We need our own vented, screw-capped culture flask for labs that grow adherent cells. They buy these by the case, use each one once and bin it, and we can place about 1,000,000 a year. To win the account it can't cost more than about one euro to make, before packing. The floor must be clear and flat, with at least 160 cm² for cells to stick to, and the cells must sit no more than 4 mm above the stage of a microscope that looks up from below. Each flask gets 250 x 140 mm of incubator shelf, cap included, and ten have to stack within 450 mm.

In use it lies flat with up to 55 mL of medium, which must stay off the closure. The cap stays shut in the incubator, so gas has to get through while anything of 0.22 µm or larger stays out. People stand the flask on its end to fill it and read 50 to 400 mL, within 10%. A 16 mm pipette has to reach the back edge of the floor, and the flask should pour out by a 45° tilt. With gloves on, the cap should come off in under two turns and need no more than 1 N·m to close. Keep the empty flask under 125 g. It sees 4 to 60 °C, gamma sterilisation and 70% ethanol wipes on the outside.

We're a general lab-plastics firm: sheet forming, machining, blow and injection moulding, rubber work, printing, surface treatment by arrangement, and a clean room for gluing, heat sealing and welding. We can buy films, filters, seals and metal parts. One catch: our toolmaker's moving mould sections travel square to the mould, never at a slant.

## Design

## What the shelf, the stack and the cells ask for

I measure length from the rear edge and height from the bench. A body of 190 x 123 mm leaves 17 mm of the shelf place for fingers at the side, and 60 mm in front for neck and cap. Two shoulders narrow it to a 51 mm front, so liquid runs to the neck.

Inside, the floor is a rectangle of 121.0 x 115.8 mm plus a tapering part 48 mm long: about 181 cm² wall to wall. The small coves at the edges leave about 177 cm² flat.

- **Fill:** 55 mL / 181 cm² = 3.0 mm deep.
- **Stack:** the bottom flask carries nine others, 9 x (1.09 + 0.54) = 15 N.
- **Mass:** floor, top and walls come to about 580 cm². Another 0.5 mm of thickness would add 580 x 0.05 x 1.05 = 30 g and break the 125 g limit. I take 1.5 mm.

## Choices that set the layout

| Question | Taken | Also weighed | Why it loses |
|---|---|---|---|
| Body | Two moulded pieces, welded | One blow-moulded piece | Floor thickness and flatness are poorly controlled, and cells are viewed through it |
| Where it is split | At the top, 34.4 mm above the floor | At the floor | Puts weld flash beside the cells |
| Neck | Canted up 12° | Level, at the same height | Mouth's lower edge only 2.9 mm above the floor, against 3.0 mm of medium |
| Neck | Canted up 12° | Level, 4 mm higher | Its 29 mm root reaches 39.5 mm, above the weld seam at 37.7 |
| Cap seal | Lip moulded into the cap | Separate liner | One more piece to buy and place, a million times |
| Thread | Two starts | One start | 8 mm of thread at 3 mm pitch takes 2.7 turns |

## A canted neck from a square-moving tool

A bore pin drawn along the neck would leave an even wall, but our tools can't move that way. A separate neck would need another weld. So the pin draws level, out over the mouth's lower edge.

The mouth is 29.6 mm wide and narrows at 12.6° a side. On its lower side the 12° cant cancels most of that and leaves 0.6° of draft for the level pin. Behind this seat the bore is 26.5 mm across. At the root it is about 26 wide and 23.4 high.

The price is a wedge of plastic under the bore, about 4.4 mm thick at the root. Every extra millimetre of neck adds tan 12° = 0.21 mm, so a 26 mm neck would reach 6.2 mm, with deep sink and slow cooling. The neck is therefore kept short: 7 mm before the cap, so that the cap's upper edge clears the body by 2.9 mm; 1.5 mm of lead; 8 mm of thread; and 1 mm to the rim. That makes 17.5 mm.

The bore's floor lies 7.1 mm above the growing floor. A 27° ramp climbs to it without a step. The ramp is hollowed underneath to stay 1.5 mm thick; filled down to the walls' lower edge it would be about 5 mm.

## A cap that seals, stops and breathes

The thread is 34 x 3 mm with a 6 mm lead, so the cap frees after 8 / 6 = 1.33 turns. A flexible lip inside the cap wedges into the conical mouth and is squeezed 0.12 mm a side, a hoop strain of 0.12 / 14.4 = 0.8%. The neck's rim then lands on a ring seat, and further torque cannot squeeze the lip more.

Gas passes six 4.4 mm holes, 91 mm² in all, into a 0.3 mm deep space that spreads it over a bought filter disc. The disc is sealed on a land 2.7 mm wide. It sits 8 mm beyond the neck's rim, where the neck cannot rub it.

## Standing, stacking and reading

A 1.8 mm foot rib keeps the floor off the bench and drops inside a 1.2 mm rim on the flask below. The other 0.6 mm is air between floor and rim. Two gaps in the foot let air in, so flasks don't cling. At the sides and rear the foot bears within about 1 mm of the wall below, so the stack hardly bends the top.

Flasks stack at 37.7 + 1.5 = 39.2 mm. The caps set this: across the canted axes it gives 38.3 mm, for caps 38 mm wide at the band and slightly less at the ribs.

On its end, the flask would lean over 3° because of wall draft and flange. Two ribs on the rear wall cut that to 0.6°. The section is 34.4 x 116.7 mm, so 25 mL is 6.2 mm of height. Fifteen raised marks show it, with longer ones at each 50 mL. The top plate repeats the longer ones as short lines with figures, 50 to 400. It lies square to its mould's pull, so they draw freely; on the side wall, raised figures would catch.

## Materials and how each piece is made

| Piece | Material | Process | What it asks of the shape |
|---|---|---|---|
| Base | Clear medical polystyrene | Injection moulding, polished steel | Open top; drafted walls; splits round the thread; level bore pin; gate in the side flange, off the viewing area |
| Top plate | The same | Injection moulding, two-plate mould | Even wall, low drafted ribs, figures only 0.3 mm high, gate on the front edge |
| Cap | Red HDPE | Injection moulding, three-plate mould with unscrewing core | Grip ribs along the pull; dished end; gate on the axis |
| Filter disc | Hydrophobic polyethylene, 0.22 µm, 23 x 0.2 mm | Bought | Flat sealing land |

At a million a year, moulds pay for themselves. Polystyrene is clear, cheap and welds well to itself. HDPE gives the lip its flexibility and heat seals to a polyethylene disc.

The weld is a 0.7 mm tongue in a 1.2 mm groove. A ridge on the tongue reaches 0.4 mm past the groove's floor; that part melts, and the groove traps the flash.

## Order of assembly

1. Mould the pieces, and plasma treat the floor while the base is open.
2. Set the top plate in the groove, weld it ultrasonically and leak test.
3. Drop the disc into the cap and heat seal its edge.
4. Screw the cap on to a set torque, then bag and irradiate.

## Check against the brief

| Target | Verdict |
|---|---|
| 160 cm² flat | Area met: 177. Warp isn't shown: measure it on the first welded flasks |
| Cells within 4 mm of the stage | Met: 1.8 + 1.5 = 3.3 mm |
| Shelf place 250 x 140 mm | Met: 222 x 123 |
| Ten within 450 mm | Met: 9 x 39.2 + 44.8 (over the cap) = 398 mm |
| 55 mL off the closure | Met at rest: 4.1 mm below the bore. Not met for a splash, which runs to the cap's lip |
| 50 to 400 mL within 10% | Met: corners and lean cost about 0.5 mL at the marks. At the figures' lines, half the flask's depth away from the mean level, lean adds 17.2 x tan 0.6° = 0.18 mm, or 0.7 mL. Reading at a line's edge, 0.6 mm off, adds 2.4 mL: 3.6 / 50 = 7.2% at worst |
| 16 mm pipette to the back edge | Met: least bore 23.4 mm, and the straight line from it to the edge drops only about 2° |
| Pours out by 45° | Met by slope past 27°; clinging drops to be tested |
| Under two turns, with gloves on | Met: 1.33; gloved grip to be tested |
| Closing torque up to 1 N·m | To be tested; estimate 0.8 |
| Under 125 g | Met: 1.09 N, or 111 g |
| Gas in, 0.22 µm out | Disc is rated for it; gas exchange and edge seal to be tested |
| Cells stick | To be tested; needs the plasma step set up |
| 4 to 60 °C, gamma, ethanol | To be tested, above all lip, neck and weld |
| One euro | Not costed; served by three mouldings, no liner and no separate neck. Before release, add up resin, disc, moulds, machine time, labour, plasma, welding, heat sealing, leak test and gamma |

Trade-offs; I accept only the last, and the others hold up release:

- The wedge under the bore and the cap's 4 mm sleeve root may sink, and they lengthen cooling. A mould-filling calculation must show that the lip's seat and the disc's land stay true; otherwise these sections must be thinned.
- The bore's floor falls 0.6° toward the mouth, so a splash stays in the neck until the flask is stood up. Do that before uncapping. A bore that drains back would need a separate neck and another weld, so before release the buyer must say whether a few drops may lie against the cap's lip in the incubator.
- Stacked caps clear by 0.5 mm, or 0.3 with the upper flask pushed forward, before moulding tolerances. Those are still to be summed; if they use up the 0.3 mm, the cap must be narrower.
- The scale's figures stand in the microscope's light and may blur the picture of the cells below them, along one side. Their strip is about 91 x 12 mm, which leaves 177 - 11 = 166 cm² if the blur keeps to it. Try this under a microscope; if under 160 stays clear, the figures must shrink. Without figures, a miscount of one mark at 200 mL would be 25 / 200 = 12.5%; printed on the side wall, they would need an extra pass and an ink that bears gamma and ethanol wipes.
- The cap's three-plate mould costs more than a two-plate one, but it tears the feed off in the dimple; with two plates a stub would stay in the dish.

design.py (build123d, millimetres) builds the pieces and their assembly, and ends with product, the parts list, where each made piece names the folder of its shop programs. Its other words: bodies: what moves as one, the first standing still; joins: how the copies of a body hold; joints: a tree, each at 0 in the pose drawn; holds_by: the pair that keeps a setting, or hand, or load; stops: copies that meet at the end of a range; order: each copy with the way it comes from, and how far; show: about six seconds of the product at work; comes_out: pulls right out; carries: the load of its use; yearly: how many are made in a year; spec: the ratings, loads, sizes and flows of such a product; lead: screwed in along its way; fills: oil, gas, sand, potting or vacuum in a vessel, not drawn.

FILE: design.py
"""Vented cell culture flask, 182 cm2: a polystyrene base and top plate, welded, and a screw cap with a membrane."""
from math import atan2, cos, radians, sin, tan

from build123d import *


# Outline at the weld seam: the rear edge is x = 0, the neck points to -x
LENGTH, WIDTH = 190, 123
SIDE_LENGTH, FRONT_WIDTH = 133, 51
FRONT_R, SHOULDER_R, REAR_R, LEAST_R = 1.5, 5, 6, 1
SEAM_Z = 37.7
SHOULDER_ANGLE = atan2((WIDTH - FRONT_WIDTH) / 2, LENGTH - SIDE_LENGTH)

# Base
WALL, COVE_R, NOTCH_R = 1.5, 0.8, 0.4
DRAFT, SHOULDER_DRAFT, RIB_DRAFT = 1.5, 8, 0.6
OVERHANG, FLANGE_H, EDGE_R = 1.2, 3, 0.5
RAMP_X, APRON_ANGLE = -173, 13  # where the floor ends, and how the walls' lower edge rises from there
RAMP_ANGLE, APRON_W = 27, 1  # between the walls the ramp climbs to the bore's level floor, so that all pours out
FOOT_H, FOOT_W, FOOT_INSET = 1.8, 1, 0.6
AIR_GAP_X, AIR_GAP_L = -151, 19
STAND_Y, STAND_W, STAND_L = 49, 2, 32.3
PAD_W, PAD_DEPTH = 49, 9
PAD_BEVEL, PAD_BEVEL_DRAFT = 0.3, 2  # the mould parts along these bevels, which lean its step by over 3 degrees

# Marks on the near wall, read with the flask upright
MARKS_ML, LONG_MARK_ML = range(50, 401, 25), 50
MARK_W, MARK_H, MARK_SHORT, MARK_LONG = 1.2, 0.3, 9, 13
# The long marks' lines and figures on the top plate, clear of the foot rib of the flask above
FIGURE_INSET, FIGURE_LINE, FIGURE_GAP, FIGURE_SIZE = 5, 3, 1, 5

# Weld joint: a tongue with an energy director, in a groove
SEAM_INSET, GROOVE_W, GROOVE_DEPTH = 1.35, 1.2, 1
TONGUE_W, TONGUE_H, DIRECTOR_W, DIRECTOR_H = 0.7, 0.9, 0.6, 0.5

# Top plate
RIM_W, RIM_H, RIM_R = 2, 1.2, 0.7
TEE_W, TEE_H, TEE_SPAN = 1, 1, 32

# Neck, measured along its axis from the front edge
NECK_Z, NECK_TILT, NECK_D, ROOT_R = 21, 12, 29, 1
CAP_START = 7  # where the shut cap begins
NECK_L, MOUTH_D = 17.5, 29.6  # short and wide, so that the bore's pin draws level over the mouth's lower edge
NECK_ROOT, TIP_D, MOUTH_R = 7, 32, 0.3
TAPER_L, TAPER_ANGLE = 7, NECK_TILT + RIB_DRAFT  # the conical seat for the cap's lip
THREAD_D, PITCH, STARTS, THREAD_START, THREAD_L, RUN_OUT = 34, 3, 2, 8.5, 8, 0.8  # maker's own, right hand
THREAD_END, LEAD = THREAD_START + THREAD_L, STARTS * PITCH

# Cap, measured from its mouth
CAP_D, CAP_H, CAP_R, CAP_CLOCK = 38, 22.5, 1.2, 20
BAND_H, SKIRT_D, SKIRT_H, CROWN_D = 2, 36.8, 20, 35.5
STEP_Z, STEP = 13.5, 0.2  # the grooves between the ribs deepen toward the crown
RIBS, RIB_R, RIB_CIRCLE_D, RIB_TOP = 60, 0.85, 36.2, 19.2
DISH_D, DISH_FLOOR_D, DISH_DEPTH, DISH_R = 26, 21.5, 2.5, 1
VENTS, VENT_D, VENT_CIRCLE_D = 6, 4.4, 12.4
DIMPLE_D, DIMPLE_FLOOR_D, DIMPLE_DEPTH = 3, 2, 0.2  # round the gate
CROWN_T, WEB_T, CAP_MOUTH_D, SLEEVE_D = 2, 0.9, 35, 31.2
LIP_L, LIP_T, LIP_EDGE, LIP_TIP, LIP_SQUEEZE = 3.5, 1.1, 2.5, 0.5, 0.12
PLENUM_D, PLENUM_H = 18, 0.3
MEMBRANE_D, MEMBRANE_T, MEMBRANE_PLAY, NEST_H = 23, 0.2, 0.4, 0.3
SEAT_Z = NECK_L - CAP_START  # shut, the neck's rim lies on the cap's ring seat
CEILING_Z = CAP_H - CROWN_T
DISH_Z = CAP_H - DISH_DEPTH
WEB_Z = DISH_Z - WEB_T
LAND_Z = WEB_Z - PLENUM_H

SEAM = Plane.XY.offset(SEAM_Z)
DOWN = Plane((0, 0, 0), x_dir=(1, 0, 0), z_dir=(0, 0, -1))  # its +y is the near side
UNDER_FLANGE = DOWN.offset(FLANGE_H - SEAM_Z)
SEAM_SECTION = Plane((-SIDE_LENGTH / 2, WIDTH / 2 - SEAM_INSET, 0), x_dir=(0, -1, 0), z_dir=(1, 0, 0))  # its +y is down
NECK = Plane((-LENGTH, 0, NECK_Z), x_dir=(0, -1, 0), z_dir=(-cos(radians(NECK_TILT)), 0, sin(radians(NECK_TILT))))
NECK_AXIS = Axis(NECK.origin, NECK.z_dir)
NECK_SECTION = Plane(NECK.origin, x_dir=NECK.x_dir, z_dir=-NECK.y_dir)  # x is the radius, y runs along the axis
# A round closure thread about 1 deep, with running play, not a metric V thread; both halves have one size
NECK_THREAD = {"male": True, "d": THREAD_D, "pitch": PITCH, "starts": STARTS,
               "from": list(NECK.offset(THREAD_START).origin), "to": list(NECK.offset(THREAD_END).origin)}
CAP_THREAD = {"male": False, "d": THREAD_D, "pitch": PITCH, "starts": STARTS,
              "from": [0, 0, THREAD_START - CAP_START], "to": [0, 0, SEAT_Z]}


def slope(angle):
    return tan(radians(angle))


def corners(inset, floor=False):
    """The six corners of the outline at the seam, or at the floor's underside, moved in by inset."""
    drop = SEAM_Z - FOOT_H if floor else 0
    side, shoulder = inset + drop * slope(DRAFT), inset + drop * slope(SHOULDER_DRAFT)
    half = WIDTH / 2 - side
    knee = (shoulder / cos(SHOULDER_ANGLE) - side) / tan(SHOULDER_ANGLE) - SIDE_LENGTH
    nose = inset + (RAMP_X - OVERHANG if floor else -LENGTH)
    far = [(-side, half), (knee, half), (nose, half - (knee - nose) * tan(SHOULDER_ANGLE))]
    return far + [(x, -y) for x, y in reversed(far)]


def corner_radii(inset):
    """Each pair of corners, counted from the front, with its radius; the rear pair comes first."""
    return [(pair, max(r - inset, LEAST_R)) for pair, r in ((2, REAR_R), (1, SHOULDER_R), (0, FRONT_R))]


def outline(inset=0, floor=False):
    with BuildSketch() as plan:
        Polygon(*corners(inset, floor), align=None)
        for pair, radius in corner_radii(inset):
            fillet(plan.vertices().group_by(Axis.X)[pair], radius)
    return plan.sketch


def band(inset, width, floor=False):
    """A strip of even width that runs all round, its middle inset from the outline."""
    with BuildSketch() as strip:
        add(outline(inset, floor))
        offset(amount=width / 2)
        offset(amount=-width, mode=Mode.SUBTRACT)
    return strip.sketch


def ramp(angle):
    return Plane(Location((RAMP_X, 0, FOOT_H), (0, angle, 0)))


def tub(depth, ramp_angle, edge_radius):
    """What the floor, ramp and walls enclose, depth below their outer faces."""
    with BuildPart() as body:
        with BuildSketch(SEAM):
            Polygon(*corners(OVERHANG + depth), align=None)
        extrude(amount=FOOT_H + depth - SEAM_Z)
        draft(body.faces().filter_by(Plane.XZ) + body.faces().filter_by(Plane.YZ), SEAM, -DRAFT)
        draft(body.faces().filter_by(lambda f: abs(f.normal_at().Z) < 1e-6), SEAM, -SHOULDER_DRAFT)
        for pair, radius in corner_radii(OVERHANG + depth):
            uprights = body.edges().filter_by(lambda e: abs(e.tangent_at().Z) > 0.5)
            fillet(uprights.group_by(Axis.X)[pair], radius)
        split(bisect_by=ramp(ramp_angle).offset(depth))
        fillet(body.faces().filter_by(lambda f: f.normal_at().Z < -0.8).edges(), edge_radius)
    return body.part


def room():
    return tub(WALL, RAMP_ANGLE, COVE_R)


def recess():
    """Under the ramp, which it keeps one wall thick; the shoulders and the front wall stand round it as an apron"""
    nose_x, nose_y = corners(OVERHANG + APRON_W, floor=True)[2]
    front_x = OVERHANG + (SEAM_Z - FOOT_H) * slope(DRAFT) + APRON_W - LENGTH
    far = [(x, nose_y + (x - nose_x) * tan(SHOULDER_ANGLE)) for x in (RAMP_X + EDGE_R, front_x)]
    with BuildPart() as pocket:
        with BuildSketch() as plan:
            Polygon(*far, *[(x, -y) for x, y in reversed(far)], align=None)
            fillet(plan.vertices().group_by(Axis.X)[0], LEAST_R)
        extrude(amount=NECK_Z, taper=DRAFT)
        split(bisect_by=ramp(RAMP_ANGLE), keep=Keep.BOTTOM)
        fillet(pocket.faces().filter_by(ramp(RAMP_ANGLE)).edges(), NOTCH_R)
    return pocket.part


def taper_r(depth):
    """The radius of the neck's conical seat, depth below its rim."""
    return MOUTH_D / 2 - depth * slope(TAPER_ANGLE)


def bore():
    """The neck's passage: a round conical seat, then a slight draft. Its roof follows the neck; its floor runs
    level from the seat to the top of the ramp, as the pin draws"""
    run, throat = NECK_L - TAPER_L + NECK_ROOT, NECK.offset(NECK_L - TAPER_L)
    with BuildPart() as core:
        with BuildSketch(NECK_SECTION):
            Polygon((0, -NECK_ROOT), (taper_r(TAPER_L) - run * slope(RIB_DRAFT), -NECK_ROOT), (taper_r(TAPER_L), NECK_L - TAPER_L),
                    (0, NECK_L - TAPER_L), align=None)
        revolve(axis=NECK_AXIS)
        for x in (0, run):
            with BuildSketch(Plane(Pos(X=x) * throat.location)):
                Circle(taper_r(TAPER_L) - x * slope(RIB_DRAFT))
        loft(mode=Mode.INTERSECT)
        with BuildSketch(throat):
            Circle(taper_r(TAPER_L))
        extrude(amount=TAPER_L, taper=-TAPER_ANGLE)
    return core.part


def groove():
    """The weld groove: centres the top plate and traps the flash"""
    with BuildPart() as channel:
        with BuildSketch(SEAM_SECTION):
            Trapezoid(GROOVE_W, GROOVE_DEPTH, 90 - DRAFT, align=(Align.CENTER, Align.MIN))
        sweep(path=outline(SEAM_INSET).wire())
    return Pos(Z=SEAM_Z) * channel.part


def pad():
    """The front wall stands flush with the flange down to the neck's middle, so that the neck's upper half draws upward."""
    with BuildPart() as block:
        with BuildSketch(SEAM) as plan:
            with Locations((PAD_DEPTH / 2 - LENGTH, 0)):
                Rectangle(PAD_DEPTH, PAD_W)
            chamfer(plan.vertices().group_by(Axis.X)[0], PAD_BEVEL)
        extrude(amount=NECK_Z - SEAM_Z)
        draft(block.faces().group_by(Axis.X)[1], SEAM, -PAD_BEVEL_DRAFT)
        draft(block.faces().filter_by(Plane.XZ), SEAM, -RIB_DRAFT)
        draft(block.faces().sort_by(Axis.X)[0], SEAM, RIB_DRAFT)
    return block.part


def mark_x(ml):
    """Where the level stands with that volume in the upright flask."""
    height = SEAM_Z - FOOT_H - WALL
    inset = OVERHANG + WALL + height / 2 * slope(DRAFT)
    return -inset - 1000 * ml / (height * (WIDTH - 2 * inset))


def make_base():
    with BuildPart() as base:
        add([tub(0, APRON_ANGLE, EDGE_R), pad()])
        # Weld flange
        with BuildSketch(DOWN.offset(-SEAM_Z)):
            add(outline())
        extrude(amount=FLANGE_H, taper=RIB_DRAFT)
        # Foot rib: keeps the floor off the bench and nests in the flask below; air passes through its gaps
        with BuildSketch(DOWN.offset(-FOOT_H)):
            add(band(OVERHANG + FOOT_INSET + FOOT_W / 2, FOOT_W, floor=True))
            with Locations((AIR_GAP_X, 0)):
                Rectangle(AIR_GAP_L, WIDTH, mode=Mode.SUBTRACT)
        extrude(amount=FOOT_H, taper=DRAFT)
        # Two ribs on which the flask stands upright
        with BuildSketch(UNDER_FLANGE):
            with Locations([(-FLANGE_H * slope(RIB_DRAFT), y) for y in (STAND_Y, -STAND_Y)]):
                Rectangle(OVERHANG + WALL, STAND_W, align=(Align.MAX, Align.CENTER))
        extrude(amount=STAND_L, taper=RIB_DRAFT)
        # Volume marks, engraved in the mould's steel and so raised: they run down from the flange and draw with the wall
        for ml in MARKS_ML:
            with BuildSketch(UNDER_FLANGE):
                with Locations((mark_x(ml), WIDTH / 2 - OVERHANG - FLANGE_H * slope(DRAFT) + MARK_H)):
                    Rectangle(MARK_W, WALL, align=(Align.CENTER, Align.MAX))
            extrude(amount=MARK_SHORT if ml % LONG_MARK_ML else MARK_LONG, taper=DRAFT)
        # Neck, which widens to its thread inside the cap
        with BuildSketch(NECK_SECTION):
            Polygon((0, -NECK_ROOT), (NECK_D / 2, -NECK_ROOT), (NECK_D / 2, CAP_START), (THREAD_D / 2, THREAD_START),
                    (THREAD_D / 2, THREAD_END), (TIP_D / 2, NECK_L), (0, NECK_L), align=None)
        revolve(axis=NECK_AXIS)
        fillet(base.edges(Select.NEW).filter_by(lambda e: e.length > 2 * OVERHANG), ROOT_R)
        add([room(), recess(), bore(), groove()], mode=Mode.SUBTRACT)
        # Lead-in at the mouth
        fillet(base.faces().filter_by(NECK).sort_by(NECK_AXIS)[-1].inner_wires()[0].edges(), MOUTH_R)
    return base.part


def make_top_plate():
    with BuildPart() as plate:
        with BuildSketch():
            add(outline())
        extrude(amount=WALL + RIM_H, taper=DRAFT)
        # Stacking rim, on which the welding horn bears
        with BuildSketch(DOWN.offset(-WALL - RIM_H)):
            add(outline(RIM_W))
        extrude(amount=RIM_H, taper=DRAFT, mode=Mode.SUBTRACT)
        fillet(plate.faces().filter_by(Plane.XY).sort_by(Axis.Z)[1].edges(), NOTCH_R)
        fillet(plate.faces().sort_by(Axis.Z)[-1].edges(), RIM_R)
        # T rib: the front stop for the foot rib of the flask above
        with BuildSketch(Plane.XY.offset(WALL)):
            with Locations((RAMP_X - TEE_W / 2, 0)):
                Rectangle(TEE_W, TEE_SPAN)
                Rectangle(LENGTH + RAMP_X - RIM_W, TEE_W, align=(Align.MAX, Align.CENTER))
        extrude(amount=TEE_H, taper=DRAFT)
        # The scale's figures, upright when the flask stands on its rear wall; so low that they draw without draft
        with BuildSketch(Plane((0, FIGURE_INSET - WIDTH / 2, WALL), x_dir=(0, 1, 0), z_dir=(0, 0, 1))):
            for ml in MARKS_ML:
                if ml % LONG_MARK_ML == 0:
                    with Locations((0, -mark_x(ml))):
                        Rectangle(FIGURE_LINE, MARK_W, align=(Align.MIN, Align.CENTER))
                    with Locations((FIGURE_LINE + FIGURE_GAP, -mark_x(ml))):
                        Text(str(ml), FIGURE_SIZE, align=(Align.MIN, Align.CENTER))
        extrude(amount=MARK_H)
        # Tongue and energy director, which melts in the groove until the plate lands on the flange
        with BuildSketch(SEAM_SECTION):
            Trapezoid(TONGUE_W, TONGUE_H, 90 - DRAFT, align=(Align.CENTER, Align.MIN))
            with Locations((0, TONGUE_H)):
                Polygon((-DIRECTOR_W / 2, 0), (DIRECTOR_W / 2, 0), (0, DIRECTOR_H), align=None)
        sweep(path=outline(SEAM_INSET).wire())
    return plate.part


def skirt_r(z):
    return SKIRT_D / 2 - (z - BAND_H) * slope(RIB_DRAFT)


def grip_rib():
    length = RIB_TOP - BAND_H
    tip_r = RIB_R - length * slope(RIB_DRAFT)
    with BuildPart() as rib:
        with BuildSketch(Plane.XZ):
            with BuildLine():
                flank = Line((RIB_R, BAND_H), (tip_r, RIB_TOP))
                end = TangentArc(flank @ 1, (0, RIB_TOP + tip_r), tangent=flank % 1)
                Polyline(end @ 1, (0, BAND_H), flank @ 0)
            make_face()
        revolve(axis=Axis.Z)
    return rib.part


def make_cap():
    lip_r, land_r = taper_r(LIP_EDGE) + LIP_SQUEEZE, (MEMBRANE_D + MEMBRANE_PLAY) / 2
    thread_from, lean = THREAD_START - CAP_START, (CEILING_Z - SEAT_Z) * slope(RIB_DRAFT)
    with BuildPart() as cap:
        # Band, skirt, crown, dish and the gate's dimple
        with BuildSketch(Plane.XZ) as profile:
            Polygon((0, 0), (CAP_D / 2, 0), (CAP_D / 2 - BAND_H * slope(RIB_DRAFT), BAND_H), (SKIRT_D / 2, BAND_H),
                    (skirt_r(STEP_Z), STEP_Z), (skirt_r(STEP_Z) - STEP, STEP_Z + STEP), (skirt_r(SKIRT_H) - STEP, SKIRT_H),
                    (CROWN_D / 2, CAP_H), (DISH_D / 2, CAP_H), (DISH_FLOOR_D / 2, DISH_Z), (DIMPLE_D / 2, DISH_Z),
                    (DIMPLE_FLOOR_D / 2, DISH_Z - DIMPLE_DEPTH), (0, DISH_Z - DIMPLE_DEPTH), align=None)
            fillet(profile.vertices().group_by(Axis.Y)[-1], CAP_R)
            fillet(profile.vertices().filter_by(lambda v: abs(v.X - DISH_FLOOR_D / 2) < 1e-6), DISH_R)
            # Inside, from the mouth: guide, thread, a sleeve with the ring seat and the bevelled sealing lip,
            # membrane land, plenum, a low boss behind the gate's dimple
            Polygon((0, 0), (CAP_MOUTH_D / 2, 0), (CAP_MOUTH_D / 2 - thread_from * slope(DRAFT), thread_from - RUN_OUT),
                    (THREAD_D / 2, thread_from), (THREAD_D / 2, SEAT_Z), (THREAD_D / 2 - lean, CEILING_Z),
                    (SLEEVE_D / 2 + lean, CEILING_Z), (SLEEVE_D / 2, SEAT_Z),
                    (lip_r + LIP_EDGE * slope(DRAFT), SEAT_Z), (lip_r, SEAT_Z - LIP_EDGE),
                    (lip_r - LIP_T + LIP_TIP, SEAT_Z - LIP_L), (lip_r - LIP_T, SEAT_Z - LIP_L),
                    (lip_r - LIP_T - lean, LAND_Z - NEST_H), (land_r, LAND_Z - NEST_H), (land_r, LAND_Z),
                    (PLENUM_D / 2, LAND_Z), (PLENUM_D / 2, WEB_Z), (DIMPLE_D / 2, WEB_Z),
                    (DIMPLE_FLOOR_D / 2, WEB_Z - DIMPLE_DEPTH), (0, WEB_Z - DIMPLE_DEPTH), align=None, mode=Mode.SUBTRACT)
            fillet(profile.vertices().filter_by(lambda v: abs(v.Y - CEILING_Z) < 1e-6), NOTCH_R)
        revolve(axis=Axis.Z)
        with PolarLocations(RIB_CIRCLE_D / 2, RIBS):
            add(grip_rib())
        with BuildSketch(Plane.XY.offset(WEB_Z)):
            with PolarLocations(VENT_CIRCLE_D / 2, VENTS):
                Circle(VENT_D / 2)
        extrude(amount=WEB_T, mode=Mode.SUBTRACT)
    return cap.part


def make_membrane():
    with BuildPart() as membrane:
        with BuildSketch():
            Circle(MEMBRANE_D / 2)
        extrude(amount=MEMBRANE_T)
    return membrane.part


if __name__ == "__main__":
    on_neck = NECK.offset(CAP_START).location * Rot(Z=CAP_CLOCK)
    assembly = Compound(children=[
        Location((0, 0, 0)) * make_base(),  # Base-1
        Location((0, 0, SEAM_Z)) * make_top_plate(),  # Top plate-1
        on_neck * make_cap(),  # Cap-1
        on_neck * Pos(Z=LAND_Z - MEMBRANE_T) * make_membrane(),  # Membrane-1
    ])

AXIS = list(NECK.z_dir)
SEAL_ANGLE = round(360 * LIP_SQUEEZE / slope(TAPER_ANGLE) / LEAD)  # the lip bears over this last part of the turn
FREE_ANGLE = 360 * THREAD_L / LEAD  # the thread lets go
OFF_ANGLE = FREE_ANGLE + 360  # past FREE_ANGLE the cap is pulled straight off the neck
CAP_GRIP = list(NECK.from_local_coords((CAP_D / 2, 0, CAP_START + CAP_H / 2)))
SIDE_GRIP = [-LENGTH / 2, -WIDTH / 2, SEAM_Z - FLANGE_H / 2]
EMPTY_N, FILLED_N, CAP_N = 1.09, 1.63, 0.07  # weights; filled is with 55 mL
CLOSE_NMM, OPEN_NMM = 800, 450  # torques with the lip at its squeeze; it has relaxed by the time the cap is opened

product = {
    "name": "Vented cell culture flask, 182 cm2",
    "yearly": 1000000,
    "pieces": {
        "Base": {"folder": "base", "material": "PS medical", "finish": "clear", "threads": [NECK_THREAD]},
        "Top plate": {"folder": "top_plate", "material": "PS medical", "finish": "clear"},
        "Cap": {"folder": "cap", "material": "HDPE", "finish": "#f5303c plastic", "threads": [CAP_THREAD]},
        "Membrane": {"bought": f"hydrophobic polyethylene membrane disc, 0.22 um, {MEMBRANE_D} x {MEMBRANE_T}",
                     "material": "HDPE", "finish": "white plastic", "grams": 0.04},
    },
    "bodies": {"flask": ["Base-1", "Top plate-1"], "cap": ["Cap-1", "Membrane-1"]},
    "joins": [["Top plate-1", "Base-1", "weld"],  # ultrasonic, all round; the director's tip is drawn unmelted, in the groove's floor
              ["Membrane-1", "Cap-1", "weld"]],  # heat sealed to the land
    "joints": [{"name": "cap", "type": "screw", "on": "flask", "moves": "cap", "at": list(NECK.origin), "axis": AXIS,
                "pitch": LEAD, "range": [0, OFF_ANGLE], "comes_out": True, "holds_by": ["Cap-1", "Base-1"]}],
    # The lip wedges in the conical mouth, seals and holds the cap; then the rim lands on the ring seat, so that no hand can overstrain the lip
    "stops": [{"joint": "cap", "at": 0, "between": ["Cap-1", "Base-1"]}],
    "order": [{"put": ["Base-1"]},
              {"put": ["Top plate-1"], "from": [0, 0, 1], "travel": 10},
              {"group": "vent cap", "steps": [{"put": ["Cap-1"]},
                                              {"put": ["Membrane-1"], "from": list(-NECK.z_dir), "travel": 25}]},
              {"put": ["@vent cap"], "from": AXIS, "travel": 25, "lead": LEAD, "at": list(NECK.origin)}],
    "show": [{"move": {"cap": OFF_ANGLE}, "seconds": 3}, {"move": {"cap": 0}, "seconds": 3}],
    "fills": [{"in": "Base-1", "of": "water", "litres": 0.055}],  # culture medium
    "carries": [{"on": ["Top plate-1"], "newtons": 15}],  # nine filled flasks, which bear just inside the rim
    "spec": {
        "mates": [],  # neck, membrane seat and stacking rim have the maker's own sizes
        # Ethanol is a 70% wipe on the outside only
        "wetted": ["Base-1", "Top plate-1", "Cap-1", "Membrane-1"], "meets": ["water", "ethanol"], "range_c": [4, 60],
        # Opening and closing have a joint; in the other acts "mate" names what the flask, cap or hand meets
        "acts": [
            {"act": "lift off a stack", "mate": "flask below", "grip": "Base-1", "at": SIDE_GRIP, "by": ["weight"],
             "curve": [[0, 0], [0.2, FILLED_N], [RIM_H + 1, FILLED_N]], "source": "worked"},
            {"act": "stand it on its rear wall", "mate": "bench", "grip": "Base-1", "at": SIDE_GRIP, "by": ["weight"],
             "curve": [[0, FILLED_N], [45, 0.55], [75, 0], [90, -0.4]], "source": "worked"},  # degrees of tilt
            {"act": "screw cap open", "joint": "cap", "from": 0, "to": FREE_ANGLE, "grip": "Cap-1", "at": CAP_GRIP,
             "hold": "Base-1", "by": [["Cap-1", "Base-1"]], "source": "worked",
             "curve": [[0, 0], [2, OPEN_NMM], [SEAL_ANGLE, 5], [FREE_ANGLE, 5]]},
            {"act": "take the cap away", "mate": "neck", "grip": "Cap-1", "at": CAP_GRIP, "hold": "Base-1", "by": ["weight"],
             "curve": [[0, CAP_N], [CAP_H, CAP_N]], "source": "worked"},
            {"act": "pour", "mate": "waste bottle", "grip": "Base-1", "at": SIDE_GRIP, "by": ["weight"],
             "curve": [[0, FILLED_N - CAP_N], [2, FILLED_N - CAP_N], [6, 1.15], [RAMP_ANGLE, EMPTY_N - CAP_N], [45, EMPTY_N - CAP_N]],
             "source": "worked"},  # degrees of tilt
            {"act": "pipette in and out", "mate": "serological pipette", "hold": "Base-1", "by": ["sliding on the rim"],
             "curve": [[0, 0], [5, 0.1], [LENGTH + 20, 0.1]], "source": "worked"},
            {"act": "screw cap close", "joint": "cap", "from": FREE_ANGLE, "to": 0, "grip": "Cap-1", "at": CAP_GRIP,
             "hold": "Base-1", "by": [["Cap-1", "Base-1"]], "source": "worked",
             "curve": [[FREE_ANGLE, 5], [SEAL_ANGLE, 5], [0, CLOSE_NMM]]},
            {"act": "lift", "mate": "bench", "grip": "Base-1", "at": SIDE_GRIP, "by": ["weight"],
             "curve": [[0, 0], [1, FILLED_N], [100, FILLED_N]], "source": "worked"},
        ],
    },
}
